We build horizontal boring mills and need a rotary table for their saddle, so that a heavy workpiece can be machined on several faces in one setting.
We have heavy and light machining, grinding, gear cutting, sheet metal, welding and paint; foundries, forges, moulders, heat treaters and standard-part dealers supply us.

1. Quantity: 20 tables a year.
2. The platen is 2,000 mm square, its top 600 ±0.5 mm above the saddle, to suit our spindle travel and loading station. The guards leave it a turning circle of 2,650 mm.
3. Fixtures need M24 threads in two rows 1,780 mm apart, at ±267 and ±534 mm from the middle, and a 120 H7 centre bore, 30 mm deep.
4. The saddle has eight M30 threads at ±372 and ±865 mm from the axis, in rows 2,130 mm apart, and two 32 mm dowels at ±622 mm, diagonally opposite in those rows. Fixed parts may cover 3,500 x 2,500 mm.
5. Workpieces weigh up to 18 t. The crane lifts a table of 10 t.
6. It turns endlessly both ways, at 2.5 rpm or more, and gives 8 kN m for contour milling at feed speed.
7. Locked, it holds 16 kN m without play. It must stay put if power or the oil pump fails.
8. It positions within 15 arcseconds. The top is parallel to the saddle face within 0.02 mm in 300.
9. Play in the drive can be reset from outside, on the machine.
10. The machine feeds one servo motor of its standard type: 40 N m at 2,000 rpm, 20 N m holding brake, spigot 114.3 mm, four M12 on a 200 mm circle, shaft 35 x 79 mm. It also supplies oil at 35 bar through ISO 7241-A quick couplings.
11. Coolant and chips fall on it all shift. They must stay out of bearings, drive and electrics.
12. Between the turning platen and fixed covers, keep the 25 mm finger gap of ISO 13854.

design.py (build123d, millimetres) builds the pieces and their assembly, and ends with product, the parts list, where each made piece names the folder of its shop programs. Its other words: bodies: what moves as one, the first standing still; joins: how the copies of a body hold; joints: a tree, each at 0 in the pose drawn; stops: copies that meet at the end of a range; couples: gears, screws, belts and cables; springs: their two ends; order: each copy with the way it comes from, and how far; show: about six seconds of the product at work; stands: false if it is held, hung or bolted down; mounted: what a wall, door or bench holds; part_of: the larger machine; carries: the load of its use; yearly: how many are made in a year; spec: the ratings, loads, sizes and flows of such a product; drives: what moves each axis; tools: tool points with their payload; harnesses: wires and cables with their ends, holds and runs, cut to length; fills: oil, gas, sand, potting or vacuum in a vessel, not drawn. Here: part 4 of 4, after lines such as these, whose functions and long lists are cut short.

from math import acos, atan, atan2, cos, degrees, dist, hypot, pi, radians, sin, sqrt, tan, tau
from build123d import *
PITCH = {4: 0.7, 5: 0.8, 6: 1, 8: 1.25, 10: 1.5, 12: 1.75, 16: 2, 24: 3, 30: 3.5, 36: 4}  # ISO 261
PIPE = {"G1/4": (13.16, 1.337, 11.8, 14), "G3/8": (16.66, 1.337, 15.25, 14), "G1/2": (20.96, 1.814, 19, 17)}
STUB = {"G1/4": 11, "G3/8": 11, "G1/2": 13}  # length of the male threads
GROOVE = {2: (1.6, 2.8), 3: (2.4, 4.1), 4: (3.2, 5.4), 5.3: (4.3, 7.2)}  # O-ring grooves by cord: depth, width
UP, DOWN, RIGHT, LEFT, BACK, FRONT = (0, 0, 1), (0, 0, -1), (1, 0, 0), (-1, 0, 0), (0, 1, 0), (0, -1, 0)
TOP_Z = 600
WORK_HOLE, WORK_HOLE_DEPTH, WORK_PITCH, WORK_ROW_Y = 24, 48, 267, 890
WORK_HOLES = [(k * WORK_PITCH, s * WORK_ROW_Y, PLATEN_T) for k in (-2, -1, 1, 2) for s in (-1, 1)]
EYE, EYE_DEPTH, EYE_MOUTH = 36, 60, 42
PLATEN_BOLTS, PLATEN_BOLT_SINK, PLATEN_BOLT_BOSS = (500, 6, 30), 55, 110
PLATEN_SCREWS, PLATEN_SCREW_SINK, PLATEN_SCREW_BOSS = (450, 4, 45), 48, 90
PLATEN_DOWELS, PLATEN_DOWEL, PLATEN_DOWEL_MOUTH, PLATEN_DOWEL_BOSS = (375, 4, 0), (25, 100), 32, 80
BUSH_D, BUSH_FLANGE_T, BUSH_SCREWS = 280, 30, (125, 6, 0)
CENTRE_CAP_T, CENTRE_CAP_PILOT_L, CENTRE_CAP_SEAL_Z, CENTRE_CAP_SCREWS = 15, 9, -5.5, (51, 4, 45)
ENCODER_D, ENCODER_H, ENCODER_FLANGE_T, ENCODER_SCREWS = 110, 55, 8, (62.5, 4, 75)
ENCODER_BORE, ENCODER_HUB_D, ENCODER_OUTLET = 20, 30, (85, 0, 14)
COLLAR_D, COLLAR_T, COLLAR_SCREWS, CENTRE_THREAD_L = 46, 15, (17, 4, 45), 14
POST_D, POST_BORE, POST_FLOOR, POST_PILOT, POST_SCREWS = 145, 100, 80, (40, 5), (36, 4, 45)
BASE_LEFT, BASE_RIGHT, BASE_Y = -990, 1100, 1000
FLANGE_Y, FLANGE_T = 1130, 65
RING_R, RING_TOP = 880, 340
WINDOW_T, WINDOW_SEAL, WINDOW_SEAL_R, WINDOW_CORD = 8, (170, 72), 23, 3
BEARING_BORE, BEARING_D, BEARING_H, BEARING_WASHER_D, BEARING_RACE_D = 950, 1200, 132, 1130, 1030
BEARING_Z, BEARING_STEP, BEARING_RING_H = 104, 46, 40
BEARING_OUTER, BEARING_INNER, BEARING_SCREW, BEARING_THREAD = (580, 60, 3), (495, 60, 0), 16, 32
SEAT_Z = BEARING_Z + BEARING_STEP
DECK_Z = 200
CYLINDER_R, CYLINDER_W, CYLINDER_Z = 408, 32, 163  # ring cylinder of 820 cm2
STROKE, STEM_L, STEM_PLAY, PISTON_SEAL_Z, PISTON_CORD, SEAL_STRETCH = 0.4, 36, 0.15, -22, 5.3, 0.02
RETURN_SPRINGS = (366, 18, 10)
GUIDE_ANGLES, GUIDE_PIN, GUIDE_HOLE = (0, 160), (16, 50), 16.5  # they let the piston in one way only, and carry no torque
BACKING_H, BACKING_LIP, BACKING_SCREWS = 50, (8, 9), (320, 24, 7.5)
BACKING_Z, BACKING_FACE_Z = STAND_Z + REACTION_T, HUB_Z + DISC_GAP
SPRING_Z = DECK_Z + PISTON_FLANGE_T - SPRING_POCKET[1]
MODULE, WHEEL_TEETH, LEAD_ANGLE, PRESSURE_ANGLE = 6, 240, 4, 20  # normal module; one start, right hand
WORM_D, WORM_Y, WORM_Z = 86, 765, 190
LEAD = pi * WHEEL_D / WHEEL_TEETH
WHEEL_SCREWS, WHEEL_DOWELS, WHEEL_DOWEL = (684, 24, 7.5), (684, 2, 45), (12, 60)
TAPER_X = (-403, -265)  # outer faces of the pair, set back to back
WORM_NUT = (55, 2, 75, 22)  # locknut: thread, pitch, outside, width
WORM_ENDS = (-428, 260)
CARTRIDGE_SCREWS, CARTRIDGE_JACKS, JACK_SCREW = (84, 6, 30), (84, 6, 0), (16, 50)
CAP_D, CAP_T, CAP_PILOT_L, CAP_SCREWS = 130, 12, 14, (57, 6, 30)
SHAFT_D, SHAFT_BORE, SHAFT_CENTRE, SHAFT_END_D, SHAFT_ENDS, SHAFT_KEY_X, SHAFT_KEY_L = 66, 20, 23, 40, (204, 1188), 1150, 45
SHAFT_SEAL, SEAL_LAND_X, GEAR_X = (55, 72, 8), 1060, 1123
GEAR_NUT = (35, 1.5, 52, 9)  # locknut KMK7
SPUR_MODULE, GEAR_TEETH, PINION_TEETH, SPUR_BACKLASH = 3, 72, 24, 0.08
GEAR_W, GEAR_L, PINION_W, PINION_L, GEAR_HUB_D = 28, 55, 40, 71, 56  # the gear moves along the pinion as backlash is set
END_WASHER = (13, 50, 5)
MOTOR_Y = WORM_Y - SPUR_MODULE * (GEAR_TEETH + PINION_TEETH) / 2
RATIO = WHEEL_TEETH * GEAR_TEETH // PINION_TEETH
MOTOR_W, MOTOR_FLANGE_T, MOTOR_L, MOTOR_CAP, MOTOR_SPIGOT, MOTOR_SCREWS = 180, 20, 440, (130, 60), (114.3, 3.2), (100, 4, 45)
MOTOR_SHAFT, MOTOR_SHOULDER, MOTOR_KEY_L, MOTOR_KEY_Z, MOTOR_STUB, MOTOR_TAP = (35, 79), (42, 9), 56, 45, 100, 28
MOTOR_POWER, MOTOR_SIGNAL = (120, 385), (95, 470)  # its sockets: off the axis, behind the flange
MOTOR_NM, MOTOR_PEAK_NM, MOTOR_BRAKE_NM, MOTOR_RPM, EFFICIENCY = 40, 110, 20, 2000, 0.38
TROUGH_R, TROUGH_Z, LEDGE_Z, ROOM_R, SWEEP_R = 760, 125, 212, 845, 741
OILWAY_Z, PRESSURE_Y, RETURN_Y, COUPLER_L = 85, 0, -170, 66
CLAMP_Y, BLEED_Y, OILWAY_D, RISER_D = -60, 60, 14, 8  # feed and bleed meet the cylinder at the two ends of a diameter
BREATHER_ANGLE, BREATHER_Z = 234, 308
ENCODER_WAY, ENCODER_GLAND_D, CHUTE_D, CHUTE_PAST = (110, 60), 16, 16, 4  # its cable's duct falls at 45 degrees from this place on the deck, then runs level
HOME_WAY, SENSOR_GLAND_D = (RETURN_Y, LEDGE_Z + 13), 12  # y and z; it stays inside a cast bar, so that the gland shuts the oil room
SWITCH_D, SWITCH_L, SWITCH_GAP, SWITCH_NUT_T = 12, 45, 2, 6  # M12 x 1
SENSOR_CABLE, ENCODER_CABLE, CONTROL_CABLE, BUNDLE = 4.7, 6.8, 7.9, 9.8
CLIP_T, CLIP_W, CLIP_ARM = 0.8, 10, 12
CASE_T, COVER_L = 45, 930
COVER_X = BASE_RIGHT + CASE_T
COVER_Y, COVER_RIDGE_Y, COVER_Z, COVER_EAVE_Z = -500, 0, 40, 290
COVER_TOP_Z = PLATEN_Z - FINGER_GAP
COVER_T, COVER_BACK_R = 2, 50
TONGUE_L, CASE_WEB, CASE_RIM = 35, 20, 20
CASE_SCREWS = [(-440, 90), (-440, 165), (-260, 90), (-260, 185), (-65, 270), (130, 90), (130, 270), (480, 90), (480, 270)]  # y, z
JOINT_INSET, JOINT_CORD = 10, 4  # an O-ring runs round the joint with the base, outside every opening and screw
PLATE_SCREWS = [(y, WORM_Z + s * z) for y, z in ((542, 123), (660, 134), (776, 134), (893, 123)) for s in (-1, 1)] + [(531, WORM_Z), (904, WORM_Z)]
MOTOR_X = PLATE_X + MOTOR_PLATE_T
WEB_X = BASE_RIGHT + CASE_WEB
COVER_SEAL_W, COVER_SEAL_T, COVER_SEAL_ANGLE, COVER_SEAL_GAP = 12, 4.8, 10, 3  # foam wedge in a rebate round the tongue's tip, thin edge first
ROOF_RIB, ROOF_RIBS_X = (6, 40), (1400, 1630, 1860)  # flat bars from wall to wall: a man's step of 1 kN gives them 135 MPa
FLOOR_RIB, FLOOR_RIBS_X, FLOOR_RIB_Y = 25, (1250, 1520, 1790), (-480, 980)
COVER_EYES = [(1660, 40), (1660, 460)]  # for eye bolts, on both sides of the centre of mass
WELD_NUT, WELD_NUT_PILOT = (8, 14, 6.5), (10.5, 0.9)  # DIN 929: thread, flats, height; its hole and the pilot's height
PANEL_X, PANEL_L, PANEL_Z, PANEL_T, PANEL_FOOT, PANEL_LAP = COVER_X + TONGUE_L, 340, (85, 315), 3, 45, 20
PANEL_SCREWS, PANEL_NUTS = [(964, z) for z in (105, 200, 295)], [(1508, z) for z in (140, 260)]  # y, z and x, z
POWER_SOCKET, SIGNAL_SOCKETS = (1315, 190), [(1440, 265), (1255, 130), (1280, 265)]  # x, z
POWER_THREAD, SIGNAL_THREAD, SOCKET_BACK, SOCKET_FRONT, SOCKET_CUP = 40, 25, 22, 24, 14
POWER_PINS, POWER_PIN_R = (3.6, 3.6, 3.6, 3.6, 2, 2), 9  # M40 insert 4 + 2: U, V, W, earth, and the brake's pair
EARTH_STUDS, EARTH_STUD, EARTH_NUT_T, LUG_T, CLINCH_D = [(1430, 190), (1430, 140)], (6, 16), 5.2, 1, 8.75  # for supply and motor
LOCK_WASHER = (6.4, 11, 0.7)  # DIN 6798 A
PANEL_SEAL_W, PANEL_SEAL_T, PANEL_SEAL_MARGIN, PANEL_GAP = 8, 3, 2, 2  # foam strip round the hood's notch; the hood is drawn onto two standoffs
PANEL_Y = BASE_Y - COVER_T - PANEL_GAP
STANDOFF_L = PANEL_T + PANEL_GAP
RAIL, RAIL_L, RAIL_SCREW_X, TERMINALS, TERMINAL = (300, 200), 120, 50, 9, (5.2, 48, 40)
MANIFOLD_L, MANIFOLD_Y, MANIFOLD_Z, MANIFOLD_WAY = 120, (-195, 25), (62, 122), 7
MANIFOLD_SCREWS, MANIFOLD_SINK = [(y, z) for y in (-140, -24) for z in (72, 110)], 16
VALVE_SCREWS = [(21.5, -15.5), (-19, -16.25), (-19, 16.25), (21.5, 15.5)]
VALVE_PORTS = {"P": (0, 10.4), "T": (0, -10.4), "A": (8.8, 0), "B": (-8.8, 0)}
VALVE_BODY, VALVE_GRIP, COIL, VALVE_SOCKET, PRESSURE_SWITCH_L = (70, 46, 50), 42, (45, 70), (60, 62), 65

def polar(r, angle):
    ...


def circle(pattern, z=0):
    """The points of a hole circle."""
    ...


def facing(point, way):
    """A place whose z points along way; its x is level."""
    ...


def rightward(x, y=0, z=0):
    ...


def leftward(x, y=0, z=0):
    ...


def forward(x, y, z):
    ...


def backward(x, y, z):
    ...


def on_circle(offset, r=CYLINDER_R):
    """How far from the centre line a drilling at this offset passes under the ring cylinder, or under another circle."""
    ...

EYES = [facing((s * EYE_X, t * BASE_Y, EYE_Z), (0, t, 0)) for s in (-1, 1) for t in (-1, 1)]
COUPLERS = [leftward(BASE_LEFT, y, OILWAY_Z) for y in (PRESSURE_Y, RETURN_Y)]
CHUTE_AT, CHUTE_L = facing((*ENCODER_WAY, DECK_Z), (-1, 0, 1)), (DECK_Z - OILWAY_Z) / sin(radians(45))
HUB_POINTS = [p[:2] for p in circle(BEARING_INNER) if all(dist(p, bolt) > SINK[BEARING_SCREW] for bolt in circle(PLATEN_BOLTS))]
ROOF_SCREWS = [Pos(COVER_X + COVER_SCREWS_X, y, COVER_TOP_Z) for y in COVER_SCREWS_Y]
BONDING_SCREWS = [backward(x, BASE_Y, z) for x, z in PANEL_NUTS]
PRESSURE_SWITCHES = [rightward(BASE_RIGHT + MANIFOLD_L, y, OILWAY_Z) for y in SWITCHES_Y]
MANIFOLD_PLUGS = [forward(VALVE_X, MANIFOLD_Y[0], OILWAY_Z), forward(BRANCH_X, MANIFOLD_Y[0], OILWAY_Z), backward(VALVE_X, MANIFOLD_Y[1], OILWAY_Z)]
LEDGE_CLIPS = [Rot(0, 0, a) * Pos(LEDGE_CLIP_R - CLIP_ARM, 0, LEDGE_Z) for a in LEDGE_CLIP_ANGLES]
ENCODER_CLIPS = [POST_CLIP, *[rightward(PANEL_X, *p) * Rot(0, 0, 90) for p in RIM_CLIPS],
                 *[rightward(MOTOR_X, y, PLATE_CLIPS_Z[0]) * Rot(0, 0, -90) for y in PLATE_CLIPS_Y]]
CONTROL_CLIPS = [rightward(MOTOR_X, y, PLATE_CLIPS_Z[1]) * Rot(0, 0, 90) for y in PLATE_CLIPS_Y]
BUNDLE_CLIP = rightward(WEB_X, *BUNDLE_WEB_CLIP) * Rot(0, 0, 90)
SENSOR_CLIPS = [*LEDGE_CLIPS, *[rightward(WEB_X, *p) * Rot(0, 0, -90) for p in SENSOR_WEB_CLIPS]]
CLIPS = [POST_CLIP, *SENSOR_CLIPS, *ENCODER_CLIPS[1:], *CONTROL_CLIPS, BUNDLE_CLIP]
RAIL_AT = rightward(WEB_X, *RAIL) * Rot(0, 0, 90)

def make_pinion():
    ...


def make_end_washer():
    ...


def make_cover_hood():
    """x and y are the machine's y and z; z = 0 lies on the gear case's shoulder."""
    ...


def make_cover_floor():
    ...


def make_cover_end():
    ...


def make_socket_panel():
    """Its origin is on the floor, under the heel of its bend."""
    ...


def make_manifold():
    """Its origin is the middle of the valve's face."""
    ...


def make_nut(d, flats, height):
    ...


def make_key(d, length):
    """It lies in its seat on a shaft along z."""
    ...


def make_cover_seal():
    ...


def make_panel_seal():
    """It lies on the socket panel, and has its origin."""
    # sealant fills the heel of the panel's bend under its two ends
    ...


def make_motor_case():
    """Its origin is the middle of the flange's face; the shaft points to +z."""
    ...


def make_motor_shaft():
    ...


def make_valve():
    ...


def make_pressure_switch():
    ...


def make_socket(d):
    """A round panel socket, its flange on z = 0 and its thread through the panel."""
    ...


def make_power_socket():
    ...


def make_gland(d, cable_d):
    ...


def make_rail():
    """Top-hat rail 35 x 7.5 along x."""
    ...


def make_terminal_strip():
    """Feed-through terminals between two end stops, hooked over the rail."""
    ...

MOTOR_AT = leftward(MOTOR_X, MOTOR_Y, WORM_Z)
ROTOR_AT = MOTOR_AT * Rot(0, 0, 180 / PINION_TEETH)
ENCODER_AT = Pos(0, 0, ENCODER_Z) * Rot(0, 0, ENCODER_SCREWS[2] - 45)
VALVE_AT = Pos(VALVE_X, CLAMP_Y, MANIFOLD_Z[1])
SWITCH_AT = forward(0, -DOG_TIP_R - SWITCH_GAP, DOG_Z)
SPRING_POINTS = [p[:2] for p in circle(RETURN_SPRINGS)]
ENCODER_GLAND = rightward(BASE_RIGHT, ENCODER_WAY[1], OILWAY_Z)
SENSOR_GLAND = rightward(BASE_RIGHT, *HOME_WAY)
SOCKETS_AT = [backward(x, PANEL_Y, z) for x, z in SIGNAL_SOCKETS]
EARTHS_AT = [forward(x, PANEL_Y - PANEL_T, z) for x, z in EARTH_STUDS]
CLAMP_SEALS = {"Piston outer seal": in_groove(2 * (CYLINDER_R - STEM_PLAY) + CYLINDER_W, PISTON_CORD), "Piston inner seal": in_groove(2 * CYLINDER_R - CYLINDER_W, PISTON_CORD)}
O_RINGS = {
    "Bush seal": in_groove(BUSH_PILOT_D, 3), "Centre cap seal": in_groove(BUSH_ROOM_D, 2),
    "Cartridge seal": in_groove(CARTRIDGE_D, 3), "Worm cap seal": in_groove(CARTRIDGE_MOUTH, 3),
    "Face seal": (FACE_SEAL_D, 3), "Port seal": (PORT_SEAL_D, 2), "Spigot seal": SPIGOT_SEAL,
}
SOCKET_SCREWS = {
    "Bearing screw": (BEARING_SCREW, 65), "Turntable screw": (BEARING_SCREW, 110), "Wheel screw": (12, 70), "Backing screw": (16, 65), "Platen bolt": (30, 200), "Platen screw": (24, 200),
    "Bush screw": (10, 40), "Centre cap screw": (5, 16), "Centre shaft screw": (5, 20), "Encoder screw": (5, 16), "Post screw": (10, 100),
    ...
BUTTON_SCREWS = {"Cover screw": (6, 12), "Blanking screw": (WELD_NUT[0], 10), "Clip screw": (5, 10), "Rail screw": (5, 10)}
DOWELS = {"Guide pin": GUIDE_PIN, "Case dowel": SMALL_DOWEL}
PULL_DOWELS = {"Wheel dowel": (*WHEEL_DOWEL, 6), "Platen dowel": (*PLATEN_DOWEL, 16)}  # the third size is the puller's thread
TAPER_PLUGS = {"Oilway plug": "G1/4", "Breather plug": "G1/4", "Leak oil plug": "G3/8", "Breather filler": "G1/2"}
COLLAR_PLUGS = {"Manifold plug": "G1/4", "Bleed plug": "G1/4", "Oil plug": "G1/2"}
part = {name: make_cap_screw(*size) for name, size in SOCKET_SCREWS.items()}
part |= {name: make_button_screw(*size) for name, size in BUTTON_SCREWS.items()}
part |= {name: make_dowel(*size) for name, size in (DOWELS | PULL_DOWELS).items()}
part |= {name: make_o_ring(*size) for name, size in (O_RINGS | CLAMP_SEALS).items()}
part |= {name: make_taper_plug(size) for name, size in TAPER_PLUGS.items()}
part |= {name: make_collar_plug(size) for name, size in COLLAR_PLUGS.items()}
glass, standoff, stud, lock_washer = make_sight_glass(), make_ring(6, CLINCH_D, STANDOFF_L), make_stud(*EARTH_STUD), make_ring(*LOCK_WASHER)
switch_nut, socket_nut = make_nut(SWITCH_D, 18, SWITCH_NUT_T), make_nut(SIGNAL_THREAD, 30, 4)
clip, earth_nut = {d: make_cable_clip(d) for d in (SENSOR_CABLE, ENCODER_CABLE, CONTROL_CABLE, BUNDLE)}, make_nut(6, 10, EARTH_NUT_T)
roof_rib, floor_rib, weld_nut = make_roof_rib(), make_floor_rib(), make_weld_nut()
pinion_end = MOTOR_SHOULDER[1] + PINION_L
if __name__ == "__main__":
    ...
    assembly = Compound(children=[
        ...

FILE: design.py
        MOTOR_AT * make_motor_case(),  # Servo motor case-1
        ROTOR_AT * make_motor_shaft(),  # Servo motor shaft-1
        ROTOR_AT * Pos(0, 0, MOTOR_KEY_Z) * make_key(MOTOR_SHAFT[0], MOTOR_KEY_L),  # Motor key-1
        ROTOR_AT * Pos(0, 0, MOTOR_SHOULDER[1]) * make_pinion(),  # Pinion-1
        ROTOR_AT * Pos(0, 0, pinion_end) * make_end_washer(),  # End washer-1
        ROTOR_AT * Pos(0, 0, pinion_end + END_WASHER[2]) * part["Pinion screw"],  # Pinion screw-1
        *[rightward(MOTOR_X, MOTOR_Y, WORM_Z) * Pos(p) * part["Motor screw"] for p in circle(MOTOR_SCREWS, MOTOR_FLANGE_T)],  # Motor screw

        VALVE_AT * make_manifold(),  # Manifold-1
        *[rightward(BASE_RIGHT + GROOVE[2][0] - 1, y, OILWAY_Z) * part["Port seal"] for y in (PRESSURE_Y, CLAMP_Y, RETURN_Y)],  # Port seal
        *[rightward(BASE_RIGHT + MANIFOLD_L - MANIFOLD_SINK, *p) * part["Manifold screw"] for p in MANIFOLD_SCREWS],  # Manifold screw
        *[place * part["Manifold plug"] for place in MANIFOLD_PLUGS],  # Manifold plug
        VALVE_AT * make_valve(),  # Clamp valve-1
        *[VALVE_AT * Pos(*p, VALVE_GRIP) * part["Valve screw"] for p in VALVE_SCREWS],  # Valve screw
        PRESSURE_SWITCHES[0] * make_pressure_switch(),  # Clamp pressure switch-1
        PRESSURE_SWITCHES[1] * make_pressure_switch(),  # Release pressure switch-1

        RAIL_AT * make_rail(),  # Terminal rail-1
        *[RAIL_AT * Pos(s * RAIL_SCREW_X, 0, 1) * part["Rail screw"] for s in (-1, 1)],  # Rail screw
        RAIL_AT * make_terminal_strip(),  # Terminal strip-1
        ENCODER_GLAND * make_gland(ENCODER_GLAND_D, ENCODER_CABLE),  # Encoder gland-1
        SENSOR_GLAND * make_gland(SENSOR_GLAND_D, SENSOR_CABLE),  # Sensor gland-1
        *[place * clip[SENSOR_CABLE] for place in SENSOR_CLIPS],  # Sensor cable clip
        *[place * clip[ENCODER_CABLE] for place in ENCODER_CLIPS],  # Encoder cable clip
        *[place * clip[CONTROL_CABLE] for place in CONTROL_CLIPS],  # Control cable clip
        BUNDLE_CLIP * clip[BUNDLE],  # Bundle clip-1
        *[place * Pos(0, 0, 2 * CLIP_T) * part["Clip screw"] for place in CLIPS],  # Clip screw
        Pos(PANEL_X, PANEL_Y) * make_socket_panel(),  # Socket panel-1
        *[rightward(PANEL_X + PANEL_T, *p) * part["Panel screw"] for p in PANEL_SCREWS],  # Panel screw
        *[backward(x, PANEL_Y - PANEL_T, z) * standoff for x, z in PANEL_NUTS],  # Clinch standoff
        Pos(PANEL_X, PANEL_Y) * make_panel_seal(),  # Panel seal-1
        backward(POWER_SOCKET[0], PANEL_Y, POWER_SOCKET[1]) * make_power_socket(),  # Power socket-1
        forward(POWER_SOCKET[0], PANEL_Y - PANEL_T, POWER_SOCKET[1]) * make_nut(POWER_THREAD, 46, 5),  # Power socket nut-1
        SOCKETS_AT[0] * make_socket(SIGNAL_THREAD),  # Motor encoder socket-1
        SOCKETS_AT[1] * make_socket(SIGNAL_THREAD),  # Angle encoder socket-1
        SOCKETS_AT[2] * make_socket(SIGNAL_THREAD),  # Control socket-1
        *[forward(x, PANEL_Y - PANEL_T, z) * socket_nut for x, z in SIGNAL_SOCKETS],  # Signal socket nut
        *[place * Pos(0, 0, -PANEL_T) * stud for place in EARTHS_AT],  # Earth stud
        *[place * Pos(0, 0, LUG_T + LOCK_WASHER[2]) * earth_nut for place in EARTHS_AT],  # Earth nut
        *[place * lock_washer for place in [*[earth * Pos(0, 0, LUG_T) for earth in EARTHS_AT], *BONDING_SCREWS]],  # Serrated washer

        rightward(COVER_X + TONGUE_L - COVER_SEAL_W) * make_cover_seal(),  # Cover seal-1
        rightward(COVER_X) * make_cover_hood(),  # Cover hood-1
        Pos(COVER_X, COVER_Y + COVER_T, COVER_Z) * make_cover_floor(),  # Cover floor-1
        rightward(COVER_X + COVER_L - COVER_T) * make_cover_end(),  # Cover end-1
        *[rightward(x - ROOF_RIB[0] / 2) * roof_rib for x in ROOF_RIBS_X],  # Roof rib
        *[facing((*p, COVER_TOP_Z - COVER_T), DOWN) * weld_nut for p in COVER_EYES],  # Weld nut
        *[Pos(*p, COVER_TOP_Z) * part["Blanking screw"] for p in COVER_EYES],  # Blanking screw
        *[forward(x, FLOOR_RIB_Y[1], COVER_Z + COVER_T) * floor_rib for x in FLOOR_RIBS_X],  # Floor rib
        *[place * part["Cover screw"] for place in ROOF_SCREWS + [screw * Pos(0, 0, LOCK_WASHER[2]) for screw in BONDING_SCREWS]],  # Cover screw
    ])


# ================================================================ product
PAINT, BLACK, BRIGHT = "#e9ecdf paint", "blackened steel", "steel"
IRON, SHEET, NITRIDING = "cast iron GJL-300", "steel DC01", "nitriding steel 31CrMoV9"
PAYLOAD_KG, CUTTING_NM, CLAMP_BAR = 20000, 8830, 35
SPRING_N, DISC_N = 575, 22000  # with the clamp on: each return spring, and what bends reaction plate and disc through their gaps
# At a friction of 0.1 the disc's two faces hold 21 kN m, 2.4 times the cutting torque; both bear on pieces that are screwed to the base.
CLAMP_N = round(2 * pi * CYLINDER_R * CYLINDER_W * CLAMP_BAR / 10 - RETURN_SPRINGS[1] * SPRING_N - DISC_N, -3)


def made(name, material, finish, **more):
    return {name: {"folder": name.lower().replace(" ", "_"), "material": material, "finish": finish, **more}}


def bought(name, what, material="steel", finish=BRIGHT, **more):
    return {name: {"bought": what, "material": material, "finish": finish, **more}}


def thread(male, d, pitch, z0, z1, at=(0, 0)):
    return {"male": male, "d": d, "pitch": pitch, "from": [*at[:2], z0], "to": [*at[:2], z1]}


def inner_threads(places, d, pitch, depth):
    return [{"male": False, "d": d, "pitch": pitch, "from": place.position, "to": (place * Pos(0, 0, -depth)).position} for place in places]


def stub(size):
    return [thread(True, *PIPE[size][:2], 0, -STUB[size])]


def signal_socket(name, pins):
    return bought(name, f"panel socket M23, {pins} pins", "zinc", "nickel", grams=60, threads=[thread(True, SIGNAL_THREAD, 1.5, 0, -12)])


def under_valve(name):
    return (VALVE_AT * Pos(*VALVE_PORTS[name], -2)).position


def copies(name, last, first=1):
    return [f"{name}-{k}" for k in range(first, last + 1)]


def put(names, way=None, travel=None, **more):
    return {"put": [names] if isinstance(names, str) else names, **({"from": way, "travel": travel} if way else {}), **more}


MAIN_BEARING = f"axial-radial cylindrical roller bearing {BEARING_BORE}x{BEARING_D}x{BEARING_H}, inner ring tapped and with ground rim, height to 0.05"
TAPER_BEARING = "taper roller bearing 32012 60x95x23"
MOTOR = f"AC servo motor 400 V 8.4 kW, {MOTOR_NM} N m, {MOTOR_RPM} rpm, flange 180, with spring-set brake 24 V {MOTOR_BRAKE_NM} N m, encoder, thermal protector and oil seal"
ENCODER = "hollow-shaft angle encoder 5 V, 2.5 arcseconds, with own bearing, stator coupling and M12 socket"
FOAM_STRIP = "self-adhesive closed-cell NBR foam strip"

PIECES = {
    **made("Base", IRON, PAINT, threads=inner_threads(COUPLERS, *PIPE["G3/8"][:2], PIPE["G3/8"][3]) + inner_threads(EYES, EYE, PITCH[EYE], EYE_DEPTH)),
    **made("Platen", IRON, BRIGHT, threads=inner_threads([Pos(p) for p in WORK_HOLES], WORK_HOLE, PITCH[WORK_HOLE], WORK_HOLE_DEPTH)),
    **made("Turntable", IRON, PAINT), **made("Gear case", IRON, PAINT),
    **made("Worm wheel", "bronze CuSn12", "bronze"),
    **made("Worm", NITRIDING, BRIGHT, threads=[thread(True, *WORM_NUT[:2], WORM_ENDS[0], TAPER_X[0] - 2)]),
    **made("Worm cartridge", "steel C45", PAINT), **made("Worm cap", "steel C45", PAINT),

    **made("Drive shaft", "alloy steel 42CrMo4", BRIGHT, threads=[thread(True, *GEAR_NUT[:2], SHAFT_ENDS[1], GEAR_X + GEAR_L)]),
    **made("End washer", "steel C45", BRIGHT),
    **made("Gear", NITRIDING, BRIGHT), **made("Pinion", NITRIDING, BRIGHT),
    **made("Motor plate", "structural steel S355", PAINT),
    **made("Clamp piston", "alloy steel 42CrMo4", BRIGHT), **made("Backing ring", "alloy steel 42CrMo4", BRIGHT),
    **made("Brake disc", "spring steel", BRIGHT), **made("Reaction plate", "spring steel", BRIGHT), **made("Return spring", "spring steel", BRIGHT),
    **made("Bleed tube", "steel C45", BRIGHT),
    **made("Encoder post", "steel C45", BRIGHT), **made("Centre bush", "steel C45", BRIGHT), **made("Centre cap", "steel C45", BLACK),
    **made("Centre shaft", "steel C45", BRIGHT, threads=[thread(True, ENCODER_BORE, 1, -ENCODER_H - CENTRE_THREAD_L, -ENCODER_H)]),
    **made("Centre shim", SHEET, BRIGHT), **made("Home dog", "steel C45", BLACK), **made("Manifold", "steel C45", BLACK),
    **made("Switch bracket", SHEET, "zinc steel"), **made("Socket panel", SHEET, "zinc steel"),
    **made("Window plate", "stainless steel 304", "stainless steel"), **made("Zero plate", "stainless steel 304", "stainless steel"),
    **made("Cover hood", SHEET, PAINT), **made("Cover floor", SHEET, PAINT), **made("Cover end", SHEET, PAINT),
    **made("Roof rib", "mild steel S235", PAINT), **made("Floor rib", SHEET, PAINT),

    **bought("Main bearing outer ring", MAIN_BEARING, grams=89000),
    **bought("Main bearing inner ring", MAIN_BEARING, grams=223000,
             threads=[thread(False, BEARING_SCREW, PITCH[BEARING_SCREW], BEARING_H, BEARING_H - BEARING_THREAD, p) for p in HUB_POINTS]),
    **bought("Taper bearing cone", TAPER_BEARING, grams=420), **bought("Taper bearing cup", TAPER_BEARING, grams=170),
    "Ball bearing inner ring": {"bought": "BEARING 6012"}, "Ball bearing outer ring": {"bought": "BEARING 6012"},
    **bought("Circlip", "circlip DIN 471 60x2", "spring steel", BLACK),
    **bought("Servo motor case", MOTOR, finish="black paint", grams=50000),
    **bought("Servo motor shaft", MOTOR, grams=2000, threads=[thread(False, 12, PITCH[12], MOTOR_SHAFT[1], MOTOR_SHAFT[1] - MOTOR_TAP)]),
    **bought("Angle encoder case", ENCODER, "aluminium", "aluminium", grams=850), **bought("Angle encoder hub", ENCODER, grams=150),
    # without current it clamps, and its check valve keeps the clamp's oil in when the pump stops
    **bought("Clamp valve", "solenoid poppet valve NG6 3/2, spring return, P to A at rest, check valve in P, 24 V 30 W, M12 socket", finish="#35506e paint", grams=1500),
    # the first closes at 32 bar, where the clamp presses with 230 kN, and opens no lower than 29, where it still holds 16.8 kN m;
    # the second closes under 0.6 bar, where the springs have pushed the piston home
    **bought("Clamp pressure switch", "pressure switch 10 to 50 bar, normally open, set to close at 32 bar rising and open at 29 bar or above falling, 24 V, G1/4 with captive seal, M12 socket", grams=120, threads=stub("G1/4")),
    **bought("Release pressure switch", "pressure switch 0.3 to 1.5 bar, proof 300 bar, normally closed, 24 V, G1/4 with captive seal, M12 socket", grams=120, threads=stub("G1/4")),
    **bought("Home switch", "inductive proximity switch M12, 24 V PNP, 4 mm, M12 socket", "brass", "nickel", grams=30, threads=[thread(True, SWITCH_D, 1, 0, SWITCH_L - 5)]),
    **bought("Pressure coupler", "quick coupling nipple ISO 7241-A, G3/8 with captive seal", finish="zinc steel", threads=stub("G3/8")),
    **bought("Return coupler", "quick coupling body with sleeve ISO 7241-A, G3/8 with captive seal", finish="zinc steel", threads=stub("G3/8")),
    **bought("Drain valve", "oil drain valve with cap, G3/8 with captive seal", finish=BLACK, threads=stub("G3/8")),
    **bought("Sight glass", "oil sight glass G1/2 with captive seal", "brass", "brass", threads=stub("G1/2")),
    **bought("Rim seal", "axial lip seal 1714 x 17", "rubber NBR", "black rubber"),
    **bought("Shaft seal", "radial shaft seal %dx%dx%d" % SHAFT_SEAL, "rubber NBR", "black rubber"),
    **bought("Cover seal", f"{FOAM_STRIP}, wedge {COVER_SEAL_W}x{COVER_SEAL_T}", "foam", "black rubber"),
    **bought("Panel seal", f"{FOAM_STRIP} {PANEL_SEAL_W}x{PANEL_SEAL_T}", "foam", "black rubber"),
    **bought("Motor plate seal", "O-ring 338x3 NBR", "rubber NBR", "black rubber"),
    **bought("Window seal", f"O-ring 138x{WINDOW_CORD} NBR", "rubber NBR", "black rubber"),
    **bought("Case joint seal", f"O-ring 1085x{JOINT_CORD} NBR", "rubber NBR", "black rubber"),
    **bought("Worm locknut", "precision locknut M55x2 with locking screws", finish=BLACK, threads=[thread(False, *WORM_NUT[:2], 0, WORM_NUT[3])]),
    **bought("Gear locknut", "shaft nut KMK7 M35x1.5 with locking screw", finish=BLACK, threads=[thread(False, *GEAR_NUT[:2], 0, GEAR_NUT[3])]),
    **bought("Shaft key", f"parallel key DIN 6885 A 12x8x{SHAFT_KEY_L}"), **bought("Motor key", f"parallel key DIN 6885 A 10x8x{MOTOR_KEY_L}"),
    **bought("Terminal rail", "DIN rail 35x7.5", finish="zinc steel"),
    **bought("Terminal strip", f"{TERMINALS} feed-through terminal blocks 2.5 mm2 with end stops", "PA6", "grey plastic", grams=90),
    **bought("Sensor cable clip", "P-clip 5 mm", finish="zinc steel"), **bought("Encoder cable clip", "P-clip 7 mm", finish="zinc steel"),
    **bought("Control cable clip", "P-clip 8 mm", finish="zinc steel"), **bought("Bundle clip", "P-clip 10 mm", finish="zinc steel"),
    **bought("Power socket", f"panel socket M40, {len(POWER_PINS)} pins: 4 of 630 V 70 A and 2 of 250 V 30 A", "zinc", "nickel", grams=180,
             threads=[thread(True, POWER_THREAD, 1.5, 0, -12)]),
    # their inserts differ, so that the 24 V plug can't go on an encoder
    **signal_socket("Motor encoder socket", 12), **signal_socket("Angle encoder socket", 17), **signal_socket("Control socket", 9),
    **bought("Power socket nut", "locknut M40x1.5", "brass", "nickel", threads=[thread(False, POWER_THREAD, 1.5, 0, 5)]),
    **bought("Signal socket nut", "locknut M25x1.5", "brass", "nickel", threads=[thread(False, SIGNAL_THREAD, 1.5, 0, 4)]),
    "Centre nut": {"bought": "ISO4035 M20x1"}, "Switch nut": {"bought": "ISO4035 M12x1"}, "Earth nut": {"bought": "ISO4032 M6"},
    "Clinch standoff": {"bought": f"STANDOFF M6x{STANDOFF_L}"}, "Earth stud": {"bought": "STUD M%dx%d" % EARTH_STUD},
    **bought("Serrated washer", "serrated lock washer DIN 6798 A 6.4", "spring steel", "zinc steel"),
    **bought("Weld nut", "hexagon weld nut DIN 929 M8", finish=PAINT, threads=[thread(False, WELD_NUT[0], PITCH[WELD_NUT[0]], -WELD_NUT_PILOT[1], WELD_NUT[2])]),
    "Encoder gland": {"bought": f"GLAND M{ENCODER_GLAND_D}"}, "Sensor gland": {"bought": f"GLAND M{SENSOR_GLAND_D}"},
    "Jack screw": {"bought": "ISO4026 M%dx%d" % JACK_SCREW, "finish": BLACK}, "Jack nut": {"bought": f"ISO4035 M{JACK_SCREW[0]}", "finish": BLACK},
    **{name: {"bought": "ISO4762 M%dx%d" % size, "finish": BLACK} for name, size in SOCKET_SCREWS.items()},
    **{name: {"bought": "ISO7380 M%dx%d" % size} for name, size in BUTTON_SCREWS.items()},
    **{name: {"bought": "ISO2338 %dx%d" % size} for name, size in DOWELS.items()},
    **{name: {"bought": f"ORING {mean - cord:g}x{cord}", "material": "rubber NBR"} for name, (mean, cord) in O_RINGS.items()},
    **{name: {"bought": f"O-ring {(mean - cord) / (1 + SEAL_STRETCH):.0f}x{cord} NBR", "material": "rubber NBR", "finish": "black rubber"} for name, (mean, cord) in CLAMP_SEALS.items()},
    **{name: {"bought": "pull dowel ISO 8735 %dx%d, tapped M%d, with air flat" % size, "material": "steel", "finish": BRIGHT} for name, size in PULL_DOWELS.items()},
    **{name: {"bought": f"{'sintered vent plug' if 'Breather' in name else 'hexagon socket pipe plug DIN 906'}, taper thread R{size[1:]}, coated with sealant",
              "material": "steel", "finish": BLACK, "threads": stub(size)} for name, size in TAPER_PLUGS.items()},
    **{name: {"bought": f"collar plug ISO 1179 {size} with captive seal", "material": "steel", "finish": BLACK, "threads": stub(size)} for name, size in COLLAR_PLUGS.items()},
}

SPRINGS, GUIDE_PINS = copies("Return spring", RETURN_SPRINGS[1]), copies("Guide pin", len(GUIDE_ANGLES))
WHEEL_PINS, PLATEN_PINS = copies("Wheel dowel", WHEEL_DOWELS[1]), copies("Platen dowel", PLATEN_DOWELS[1])
ROOF_RIBS, FLOOR_RIBS, WELD_NUTS = copies("Roof rib", len(ROOF_RIBS_X)), copies("Floor rib", len(FLOOR_RIBS_X)), copies("Weld nut", len(COVER_EYES))
SWITCHES = ["Clamp pressure switch-1", "Release pressure switch-1"]

ORDER = [
    put("Base-1"),
    put(["Pressure coupler-1", "Return coupler-1", "Drain valve-1", "Bleed plug-1"], LEFT, 30),
    put(["Leak oil plug-1", *copies("Oilway plug", 2)], FRONT, 160),
    put("Breather plug-1", (*polar(1, BREATHER_ANGLE), 0), 30),
    put(["Oil plug-1", "Sight glass-1"], BACK, 160),
    # clamp and main bearing
    put(GUIDE_PINS, UP, 200), put("Bleed tube-1", UP, 200), put("Piston inner seal-1", UP, 200),
    {"group": "piston", "steps": [put("Clamp piston-1"), put("Piston outer seal-1", DOWN, 30)]},
    put("@piston", UP, 200), put("Reaction plate-1", UP, 150), put(SPRINGS, UP, 200),
    put(["Main bearing outer ring-1", "Main bearing inner ring-1"], UP, 250), put(copies("Bearing screw", BEARING_OUTER[1]), UP, 250),
    put("Brake disc-1", UP, 150), put("Backing ring-1", UP, 170), put(copies("Backing screw", BACKING_SCREWS[1]), UP, 200),
    # sensors
    {"group": "home switch", "steps": [put("Switch bracket-1"), put("Home switch-1", FRONT, 60), put("Switch nut-1", BACK, 40), put("Switch nut-2", FRONT, 50)]},
    put("@home switch", UP, 170), put(copies("Bracket screw", 2), UP, 180),
    put("Encoder post-1", UP, 170), put(copies("Post screw", POST_SCREWS[1]), UP, 320),
    {"group": "encoder", "steps": [put(["Angle encoder case-1", "Angle encoder hub-1"]), put("Centre shaft-1", UP, 80), put("Centre nut-1", DOWN, 30)]},
    put("@encoder", UP, 40), put(copies("Encoder screw", ENCODER_SCREWS[1]), UP, 90),
    put(["Encoder gland-1", "Sensor gland-1"], RIGHT, 30),
    put("Encoder cable clip-1", RIGHT, 40), put("Clip screw-1", RIGHT, 40),
    put(copies("Sensor cable clip", len(LEDGE_CLIPS)), UP, 160), put(copies("Clip screw", len(LEDGE_CLIPS) + 1, 2), UP, 170),
    # turntable
    put("Rim seal-1", UP, 250),
    {"group": "turntable", "steps": [
        put("Turntable-1"), put("Worm wheel-1", DOWN, 50), put(copies("Wheel screw", WHEEL_SCREWS[1]), DOWN, 100), put(WHEEL_PINS, DOWN, 110),
        put("Home dog-1", FRONT, 230), put(copies("Dog screw", 2), FRONT, 240), put("Zero plate-1", FRONT, 20), put(copies("Zero plate screw", 2), FRONT, 30)]},
    put("@turntable", UP, 420), put(copies("Turntable screw", len(HUB_POINTS)), UP, 350),
    # worm drive
    {"group": "worm", "steps": [
        put("Worm-1"), put(["Taper bearing cone-2", "Taper bearing cup-2"], LEFT, 180), put("Worm cartridge-1", LEFT, 190),
        put(["Taper bearing cone-1", "Taper bearing cup-1"], LEFT, 280), put("Worm locknut-1", LEFT, 260), put("Cartridge seal-1", RIGHT, 870)]},
    put("@worm", path=[[-12 * LEAD, 0, 0], [-1220, 0, 0]], lead=LEAD, at=(0, WORM_Y, WORM_Z)),
    put(copies("Jack screw", CARTRIDGE_JACKS[1]), LEFT, 490), put(copies("Cartridge screw", CARTRIDGE_SCREWS[1]), LEFT, 490), put(copies("Jack nut", CARTRIDGE_JACKS[1]), LEFT, 490),
    {"group": "worm cap", "steps": [put("Worm cap-1"), put("Worm cap seal-1", RIGHT, 20)]},
    put("@worm cap", LEFT, 490), put(copies("Worm cap screw", CAP_SCREWS[1]), LEFT, 490),
    {"group": "drive shaft", "steps": [
        put("Drive shaft-1"), put(["Ball bearing inner ring-1", "Ball bearing outer ring-1"], LEFT, 110), put("Circlip-1", LEFT, 90),
        put(["Ball bearing inner ring-2", "Ball bearing outer ring-2"], RIGHT, 170), put("Circlip-2", RIGHT, 150)]},
    put("@drive shaft", RIGHT, 1000), put("Draw screw-1", RIGHT, 980),
    {"group": "gear case", "steps": [put("Gear case-1"), put(["Face seal-1", "Case joint seal-1"], LEFT, 50), put("Cover seal-1", RIGHT, 60),
                                     put(["Oil plug-2", "Sight glass-2", "Breather filler-1"], BACK, 30)]},
    put("@gear case", RIGHT, 150), put("Case dowel-1", RIGHT, 140), put(copies("Case screw", len(CASE_SCREWS) + 1), RIGHT, 140),
    put("Shaft seal-1", RIGHT, 110), put("Shaft key-1", path=[[0, 15, 0], [90, 0, 0]]), put("Gear-1", RIGHT, 100), put("Gear locknut-1", RIGHT, 30),
    put("Motor plate seal-1", RIGHT, 20), put(copies("Case dowel", 3, 2), RIGHT, 40), put("Motor plate-1", RIGHT, 40), put(copies("Motor plate screw", len(PLATE_SCREWS)), RIGHT, 60),
    {"group": "motor", "steps": [put(["Servo motor case-1", "Servo motor shaft-1"]), put("Motor key-1", ROTOR_AT.x_axis.direction, 150), put("Pinion-1", LEFT, 90),
                                 put("End washer-1", LEFT, 20), put("Pinion screw-1", LEFT, 40)]},
    put("Face seal-2", RIGHT, 20), put("@motor", RIGHT, 120), put(copies("Motor screw", MOTOR_SCREWS[1]), RIGHT, 430),
    # platen
    put("Spigot seal-1", UP, 180), put("Platen-1", UP, 180),
    put(copies("Platen bolt", PLATEN_BOLTS[1]), UP, 280), put(copies("Platen screw", PLATEN_SCREWS[1]), UP, 280), put(PLATEN_PINS, UP, 280),
    {"group": "bush", "steps": [put("Centre bush-1"), put("Bush seal-1", DOWN, 50)]},
    put("Centre shim-1", UP, 90), put("@bush", UP, 90), put(copies("Bush screw", BUSH_SCREWS[1]), UP, 70), put(copies("Centre shaft screw", COLLAR_SCREWS[1]), UP, 90),
    {"group": "centre cap", "steps": [put("Centre cap-1"), put("Centre cap seal-1", DOWN, 20)]},
    put("@centre cap", UP, 60), put(copies("Centre cap screw", CENTRE_CAP_SCREWS[1]), UP, 70),
    # valve, terminals, covers
    {"group": "valve", "steps": [
        put("Manifold-1"), put(copies("Manifold plug", 2), FRONT, 20), put("Manifold plug-3", BACK, 20), put(SWITCHES, RIGHT, 30),
        put("Clamp valve-1", UP, 30), put(copies("Valve screw", 4), UP, 80), put(copies("Port seal", 3), LEFT, 10)]},
    put("@valve", RIGHT, 540), put(copies("Manifold screw", 4), RIGHT, 550),
    put("Terminal rail-1", RIGHT, 520), put(copies("Rail screw", 2), RIGHT, 520), put("Terminal strip-1", RIGHT, 520),
    put([*copies("Sensor cable clip", len(SENSOR_CLIPS), len(LEDGE_CLIPS) + 1), *copies("Encoder cable clip", len(ENCODER_CLIPS), 2),
         *copies("Control cable clip", len(CONTROL_CLIPS)), "Bundle clip-1"], RIGHT, 520),
    put(copies("Clip screw", len(CLIPS), len(LEDGE_CLIPS) + 2), RIGHT, 520),
    {"group": "panel", "steps": [
        put("Socket panel-1"), put(copies("Clinch standoff", 2), FRONT, 60), put(copies("Earth stud", 2), BACK, 30), put("Panel seal-1", BACK, 20),
        put(["Power socket-1", "Motor encoder socket-1", "Angle encoder socket-1", "Control socket-1"], BACK, 40),
        put(["Power socket nut-1", *copies("Signal socket nut", 3), *copies("Serrated washer", 2)], FRONT, 60), put(copies("Earth nut", 2), FRONT, 60)]},
    put("@panel", BACK, 200), put(copies("Panel screw", 3), RIGHT, 470),
    {"group": "window", "steps": [put("Window plate-1"), put("Window seal-1", BACK, 20)]},
    put("@window", FRONT, 270), put(copies("Window screw", 4), FRONT, 290),
    {"group": "floor", "steps": [put("Cover floor-1"), put(FLOOR_RIBS, UP, 20)]},
    {"group": "cover", "steps": [put("Cover hood-1"), put(ROOF_RIBS + WELD_NUTS, DOWN, 350), put("@floor", DOWN, 40), put("Cover end-1", RIGHT, 20)]},
    put("@cover", RIGHT, 610),
    put([*copies("Cover screw", len(ROOF_SCREWS)), *copies("Blanking screw", len(COVER_EYES))], UP, 260),
    put(copies("Serrated washer", 4, 3), BACK, 160), put(copies("Cover screw", len(ROOF_SCREWS) + 2, len(ROOF_SCREWS) + 1), BACK, 160),
]


def end(copy, by, place, **more):
    """Where a cable ends: it leaves along the place's z, and its pins lie along x."""
    return {"on": copy, "by": by, "at": place.position, "out": place.z_axis.direction, "row": place.x_axis.direction, **more}


def in_socket(copy, x, z, pins, r):
    place = forward(x, PANEL_Y - SOCKET_BACK, z)
    return end(copy, "solder", place, pins={str(k + 1): (place * Pos(p)).position for k, p in enumerate(circle((r, pins, 90)))})


def in_clips(name, places, d):
    return {f"{name.split()[0].lower()} {k + 1}": {"by": f"{name}-{k + 1}", "at": (place * Pos(CLIP_ARM, 0, d / 2 + CLIP_T)).position, "along": place.y_axis.direction}
            for k, place in enumerate(places)}


def closed_last(holds, first=0):
    """The holds from this one on are closed when the bay under the cover is wired."""
    return {name: hold | ({"after": WIRED} if k >= first else {}) for k, (name, hold) in enumerate(holds.items())}


def in_gland(copy, place):
    return {"gland": {"by": copy, "at": (place * Pos(0, 0, 11)).position, "along": place.z_axis.direction}}


def at_terminals(side, first, last):
    """Ferrules in the terminals from first to last, on the strip's front (-1) or back (1)."""
    pitch, width, height = TERMINAL
    at = (WEB_X + height / 2, RAIL[0] + side * width / 2, RAIL[1] + pitch * (first + last - TERMINALS - 1) / 2)
    return {"on": "Terminal strip-1", "by": "ferrule", "at": at, "out": (0, side, 0), "row": UP, "pitch": pitch}


def cable(kind, start, stop, cores, pins=None, first=1):
    """cores: net, colour, amps; they leave the start by pins, and lie side by side at the stop from its pin first."""
    pins = pins or range(1, len(cores) + 1)
    return {"kind": kind, "from": start, "to": stop, "cores": [[net, str(pin), str(first + k), colour, amps] for k, (pin, (net, colour, amps)) in enumerate(zip(pins, cores))]}


def serial(name):
    nets = ("0V", "+5V", "0V sense", "+5V sense", "DATA", "/DATA", "CLOCK", "/CLOCK")
    return [(f"{name} {net}", colour, 0.25 if net.endswith("V") else 0.02) for net, colour in zip(nets, COLOURS)]


# Supplies, all from the host machine's cabinet, which holds the drive, fuses and emergency stop:
#   400 V, 18 A, three phases and earth from the servo drive: Power socket, motor cable, motor.
#   24 V, 1 A from the servo drive, by pins 5 and 6 of the same socket and the cable's thin pair: it lifts the motor's brake.
#   5 V, 0.25 A from the drive: Motor encoder socket, motor's encoder, which also reports the winding's temperature.
#   5 V, 0.25 A from the control: Angle encoder socket, angle encoder.
#   24 V, 1.5 A from the control: Control socket, terminals 1 and 2 clamp valve (output), 3 and 4 "clamped" switch,
#   5 and 6 "released" switch, 7 to 9 home switch (inputs).
#   If "clamped" opens while the table is meant to be locked, the control must stop the feed.
# Each earth wire has a stud of its own inside the panel. Serrated washers under its two rear screws bond the hood to the panel.
# The screens end on the sockets' shells, and aren't listed as cores
COLOURS = ("white", "brown", "green", "yellow", "grey", "pink", "blue", "red", "black")
POWER = [("U", "brown", 18), ("V", "black", 18), ("W", "grey", 18), ("PE", "green-yellow", 0), ("BRAKE+", "red 1.5 mm2", 1), ("BRAKE-", "white 1.5 mm2", 1)]
CONTROL = [("RELEASE", "brown", 1.25), ("0V", "blue", 1.25), ("+24V", "brown", 0.02), ("CLAMPED", "black", 0.02), ("+24V", "brown", 0.02), ("RELEASED", "white", 0.02),
           ("+24V", "brown", 0.03), ("0V", "blue", 0.03), ("HOME", "black", 0.02)]
# The two cables from inside the base are drawn in before the turntable closes it; the rest is wired after this step.
WIRED = "Panel screw-1"
HARNESSES = [
    {"name": "Motor power", "after": WIRED,
     "ends": {"motor": end("Servo motor case-1", "M40 6", leftward(MOTOR_X + MOTOR_POWER[1], MOTOR_Y + MOTOR_POWER[0], WORM_Z)),
              "jacket": {"by": "strip", "at": (POWER_SOCKET[0], PANEL_Y - 100, POWER_SOCKET[1]), "along": BACK},
              "socket": in_socket("Power socket-1", *POWER_SOCKET, len(POWER_PINS), POWER_PIN_R),
              **{name: {"on": f"Earth stud-{k + 1}", "by": "ring M6", "at": EARTHS_AT[k].position, "out": LEFT, "row": FRONT} for k, name in enumerate(("supply earth", "motor earth"))}},
     "runs": [["motor", 300, "jacket", 80, "socket"], ["jacket", 175, "motor earth"], ["socket", 130, "supply earth"]],
     "wires": [["PE", "socket.4", "supply earth.1", "4 mm2 green-yellow"], ["PE", "jacket.4", "motor earth.1", "4 mm2 green-yellow"],
               *[[net, f"jacket.{k}", f"socket.{k}", colour if "mm2" in colour else f"4 mm2 {colour}", amps] for k, (net, colour, amps) in enumerate(POWER, 1) if amps]],
     "cables": [cable("4x4+2x1.5 screened cable", "motor", "jacket", POWER)]},
    {"name": "Motor encoder", "after": WIRED,
     "ends": {"motor": end("Servo motor case-1", "M23 12", backward(MOTOR_X + MOTOR_SIGNAL[1], MOTOR_Y + 15, WORM_Z + MOTOR_SIGNAL[0])),
              "socket": in_socket("Motor encoder socket-1", *SIGNAL_SOCKETS[0], 8, 6)},
     "runs": [["motor", 415, "socket"]],
     "cables": [cable("8x0.25 screened cable", "motor", "socket", serial("MOTOR"))]},
    {"name": "Angle encoder", "after": "Clip screw-1",
     "ends": {"encoder": end("Angle encoder case-1", "M12 8", ENCODER_AT * facing(ENCODER_OUTLET, DOWN)),
              "socket": in_socket("Angle encoder socket-1", *SIGNAL_SOCKETS[1], 8, 6) | {"after": WIRED}},
     "holds": {**in_gland("Encoder gland-1", ENCODER_GLAND), **closed_last(in_clips("Encoder cable clip", ENCODER_CLIPS, ENCODER_CABLE), 1)},
     "runs": [["encoder", 110, "encoder 1", 1210, *[(CHUTE_AT * Pos(0, 0, -depth)).position for depth in (0, CHUTE_L)], (TROUGH_R, ENCODER_WAY[1], OILWAY_Z), "gland",
               135, "encoder 2", 147, "encoder 3", 147, "encoder 4", 140, "encoder 5", 147, "encoder 6", 147, "encoder 7", 148, "socket"]],
     "cables": [cable("8x0.25 screened cable", "encoder", "socket", serial("ANGLE"))]},
    {"name": "Home switch", "after": "Clip screw-2",
     "ends": {"home": end("Home switch-1", "M12 4", SWITCH_AT * Pos(0, 0, SWITCH_L), row=UP, exit=RIGHT), "terminals": at_terminals(-1, 7, 9) | {"after": WIRED}},
     "holds": {**closed_last(in_clips("Sensor cable clip", SENSOR_CLIPS, SENSOR_CABLE), len(LEDGE_CLIPS)), **in_gland("Sensor gland-1", SENSOR_GLAND)},
     "runs": [["home", 125, "sensor 1", 305, "sensor 2", 305, "sensor 3", 305, "sensor 4", 435, (RING_R, *HOME_WAY), "gland",
               140, "sensor 5", 111, "sensor 6", 111, "sensor 7", 110, "terminals"]],
     "cables": [cable("3x0.34 cable", "home", "terminals", CONTROL[6:], (1, 3, 4))]},
    {"name": "Clamp", "after": WIRED,
     "ends": {"terminals": at_terminals(-1, 1, 6), "valve": end("Clamp valve-1", "M12 4", VALVE_AT * Pos(VALVE_SOCKET[0], 0, VALVE_SOCKET[1]), keyed="marked sleeve"),
              **{name: end(SWITCHES[k], "M12 4", PRESSURE_SWITCHES[k] * Pos(0, 0, PRESSURE_SWITCH_L), keyed="marked sleeve") for k, name in enumerate(("clamped", "released"))}},
     "holds": in_clips("Bundle clip", [BUNDLE_CLIP], BUNDLE),
     "runs": [["terminals", 110, "bundle 1", 300, "valve"], ["bundle 1", 385, "clamped"], ["bundle 1", 425, "released"]],
     "cables": [cable("2x0.5 cable", "valve", "terminals", CONTROL[:2], (4, 3)), cable("2x0.34 cable", "clamped", "terminals", CONTROL[2:4], (1, 4), 3),
                cable("2x0.34 cable", "released", "terminals", CONTROL[4:6], (1, 2), 5)]},
    {"name": "Control", "after": WIRED,
     "ends": {"terminals": at_terminals(1, 1, TERMINALS), "socket": in_socket("Control socket-1", *SIGNAL_SOCKETS[2], len(CONTROL), 6)},
     "holds": in_clips("Control cable clip", CONTROL_CLIPS, CONTROL_CABLE),
     "runs": [["terminals", 290, "control 1", 147, "control 2", 147, "control 3", 150, "socket"]],
     "cables": [cable("9x0.5 cable", "terminals", "socket", [(net, colour, amps) for (net, _, amps), colour in zip(CONTROL, COLOURS)])]},
]

product = {
    "name": "Horizontal CNC rotary table 2000 x 2000",
    "yearly": 20,
    "pieces": PIECES,
    "bodies": {
        "frame": ["Base-1"],
        "table": ["Turntable-1", "Platen-1", "Worm wheel-1", "Brake disc-1", "Main bearing inner ring-1", "Home dog-1", "Zero plate-1", "Spigot seal-1", "Centre bush-1", "Bush seal-1",
                  "Centre cap-1", "Centre cap seal-1", "Centre shim-1", "Centre shaft-1", "Centre nut-1", "Angle encoder hub-1", *WHEEL_PINS, *PLATEN_PINS,
                  *copies("Turntable screw", len(HUB_POINTS)), *copies("Wheel screw", WHEEL_SCREWS[1]), *copies("Dog screw", 2), *copies("Zero plate screw", 2),
                  *copies("Platen bolt", PLATEN_BOLTS[1]), *copies("Platen screw", PLATEN_SCREWS[1]), *copies("Bush screw", BUSH_SCREWS[1]),
                  *copies("Centre cap screw", CENTRE_CAP_SCREWS[1]), *copies("Centre shaft screw", COLLAR_SCREWS[1])],
        "worm shaft": ["Worm-1", *copies("Taper bearing cone", 2), "Worm locknut-1", "Drive shaft-1", "Draw screw-1", "Shaft key-1",
                       *copies("Ball bearing inner ring", 2), *copies("Circlip", 2), "Gear-1", "Gear locknut-1"],
        "rotor": ["Servo motor shaft-1", "Motor key-1", "Pinion-1", "End washer-1", "Pinion screw-1"],
        "piston": ["Clamp piston-1", "Piston outer seal-1"],
    },
    "joins": [
        # the case dowels are as tight in the pieces that they locate; the guide pins run free in the piston
        *[[pin, "Base-1", "press"] for pin in [*GUIDE_PINS, "Case dowel-1"]],
        *[[pin, name, "press"] for pins, located in ((WHEEL_PINS, "Worm wheel-1"), (PLATEN_PINS, "Platen-1")) for pin in pins for name in (located, "Turntable-1")],
        *[[name, "Gear case-1", "press"] for name in [*copies("Case dowel", 3, 2), "Shaft seal-1"]],
        *[[name, "Socket panel-1", "press"] for name in copies("Clinch standoff", 2) + copies("Earth stud", 2)],
        ["Bleed tube-1", "Base-1", "press"], ["Worm-1", "Drive shaft-1", "press"], *[[clip, "Drive shaft-1", "snap"] for clip in copies("Circlip", 2)],
        # the clamp's O-rings are stretched tight on the floors of their grooves
        ["Piston outer seal-1", "Clamp piston-1", "press"], ["Piston inner seal-1", "Base-1", "press"],
        ["Rim seal-1", "Base-1", "press"], ["Terminal strip-1", "Terminal rail-1", "snap"],
        ["Cover seal-1", "Gear case-1", "glue"], ["Panel seal-1", "Socket panel-1", "glue"],
        # stitch and spot welds
        *[["Cover hood-1", name, "weld"] for name in ROOF_RIBS + WELD_NUTS], *[[rib, "Cover floor-1", "weld"] for rib in FLOOR_RIBS],
        # corner seams, TIG, ground flush
        ["Cover floor-1", "Cover hood-1", "weld"], ["Cover end-1", "Cover hood-1", "weld"], ["Cover end-1", "Cover floor-1", "weld"],
    ],
    "joints": [
        {"name": "table", "type": "hinge", "on": "frame", "moves": "table", "at": (0, 0, SEAT_Z + BEARING_RING_H / 2), "axis": UP},
        {"name": "worm", "type": "hinge", "on": "frame", "moves": "worm shaft", "at": (0, WORM_Y, WORM_Z), "axis": RIGHT},
        {"name": "motor", "type": "hinge", "on": "frame", "moves": "rotor", "at": (MOTOR_X, MOTOR_Y, WORM_Z), "axis": RIGHT},
        {"name": "clamp", "type": "slide", "on": "frame", "moves": "piston", "at": (0, 0, DECK_Z), "axis": UP, "range": [0, STROKE]},
    ],
    "stops": [{"joint": "clamp", "at": 0, "between": ["Clamp piston-1", "Base-1"]}, {"joint": "clamp", "at": STROKE, "between": ["Clamp piston-1", "Reaction plate-1"]}],
    "couples": [{"follows": "worm", "drive": "table", "ratio": WHEEL_TEETH, "between": ["Worm-1", "Worm wheel-1"]},
                {"follows": "motor", "drive": "worm", "ratio": -GEAR_TEETH / PINION_TEETH, "between": ["Pinion-1", "Gear-1"]}],
    "springs": [{"copy": name, "from": ["piston", (*p, SPRING_Z)], "to": ["frame", (*p, BACKING_FACE_Z)]} for name, p in zip(SPRINGS, SPRING_POINTS)],
    "drives": [
        # when the power fails, the motor's brake sets and the valve puts the disc clamp on
        {"joint": "table", "by": ["Servo motor case-1", "Servo motor shaft-1"], "rated": MOTOR_NM * RATIO * EFFICIENCY, "peak": MOTOR_PEAK_NM * RATIO * EFFICIENCY,
         "speed": round(MOTOR_RPM * 6 / RATIO, 1), "brake": True},
        # the ring cylinder is cut in the base
        {"joint": "clamp", "by": ["Base-1", "Clamp piston-1"], "rated": CLAMP_N, "peak": CLAMP_N, "speed": 2, "brake": False},
    ],
    "tools": [{"on": "Platen-1", "at": (0, 0, TOP_Z), "payload_kg": PAYLOAD_KG}],
    "carries": [{"on": ["Platen-1"], "newtons": round(PAYLOAD_KG * 9.81)}],
    "fills": [{"in": "Base-1", "of": "mineral oil", "litres": 42}, {"in": "Gear case-1", "of": "mineral oil", "litres": 1.6}],
    "stands": False, "mounted": ["Base-1"],
    "part_of": "horizontal boring mill",
    "order": ORDER,
    "harnesses": HARNESSES,
    "show": [{"move": {"clamp": STROKE}, "seconds": 0.2}, {"move": {"clamp": 0}, "seconds": 0.2}, {"move": {"table": 90}, "seconds": 5.4, "steady": True},
             {"move": {"clamp": STROKE}, "seconds": 0.2}],
    "spec": {
        "size": [COVER_X + COVER_L - BASE_LEFT + COUPLER_L, 2 * FLANGE_Y, TOP_Z],
        "grams": 8750000,
        "volts": 400, "watts": 8400,
        "mates": [["Motor plate-1", "servo 180 input", (MOTOR_X, MOTOR_Y, WORM_Z), RIGHT], ["Manifold-1", "NG6 subplate"],
                  *[["Base-1", "G3/8 port", (BASE_LEFT, y, OILWAY_Z), LEFT] for y in (PRESSURE_Y, RETURN_Y)],
                  ["Platen-1", f"M{WORK_HOLE}"], ["Base-1", f"M{EYE}"], ["Pinion-1", "keyed hub 35"], ["Gear-1", "keyed hub 40"]],
        "work": [{"drive": "table", "by": "motor", "out": "table", "travel": 360, "newtons": CUTTING_NM * 1000, "rated": MOTOR_NM * RATIO * EFFICIENCY * 1000},
                 {"drive": "clamp", "by": "fluid", "out": "clamp", "travel": STROKE, "newtons": 196000, "rated": CLAMP_N}],
        "loads": [{"joint": "table", "newton_metres": CUTTING_NM}, {"in": "Manifold-1", "bar": CLAMP_BAR}],
        # coupler to valve, valve to ring cylinder, valve to return coupler; the return hose goes straight to the host's tank
        "flows": [{"of": "mineral oil", "bar": CLAMP_BAR, "in": inlet, "out": outlet, "bore": 6} for inlet, outlet in (
            ((BASE_LEFT, PRESSURE_Y, OILWAY_Z), under_valve("P")), (under_valve("A"), (on_circle(CLAMP_Y), CLAMP_Y, CYLINDER_Z - 2)),
            (under_valve("T"), (BASE_LEFT, RETURN_Y, OILWAY_Z)))],
    },
}
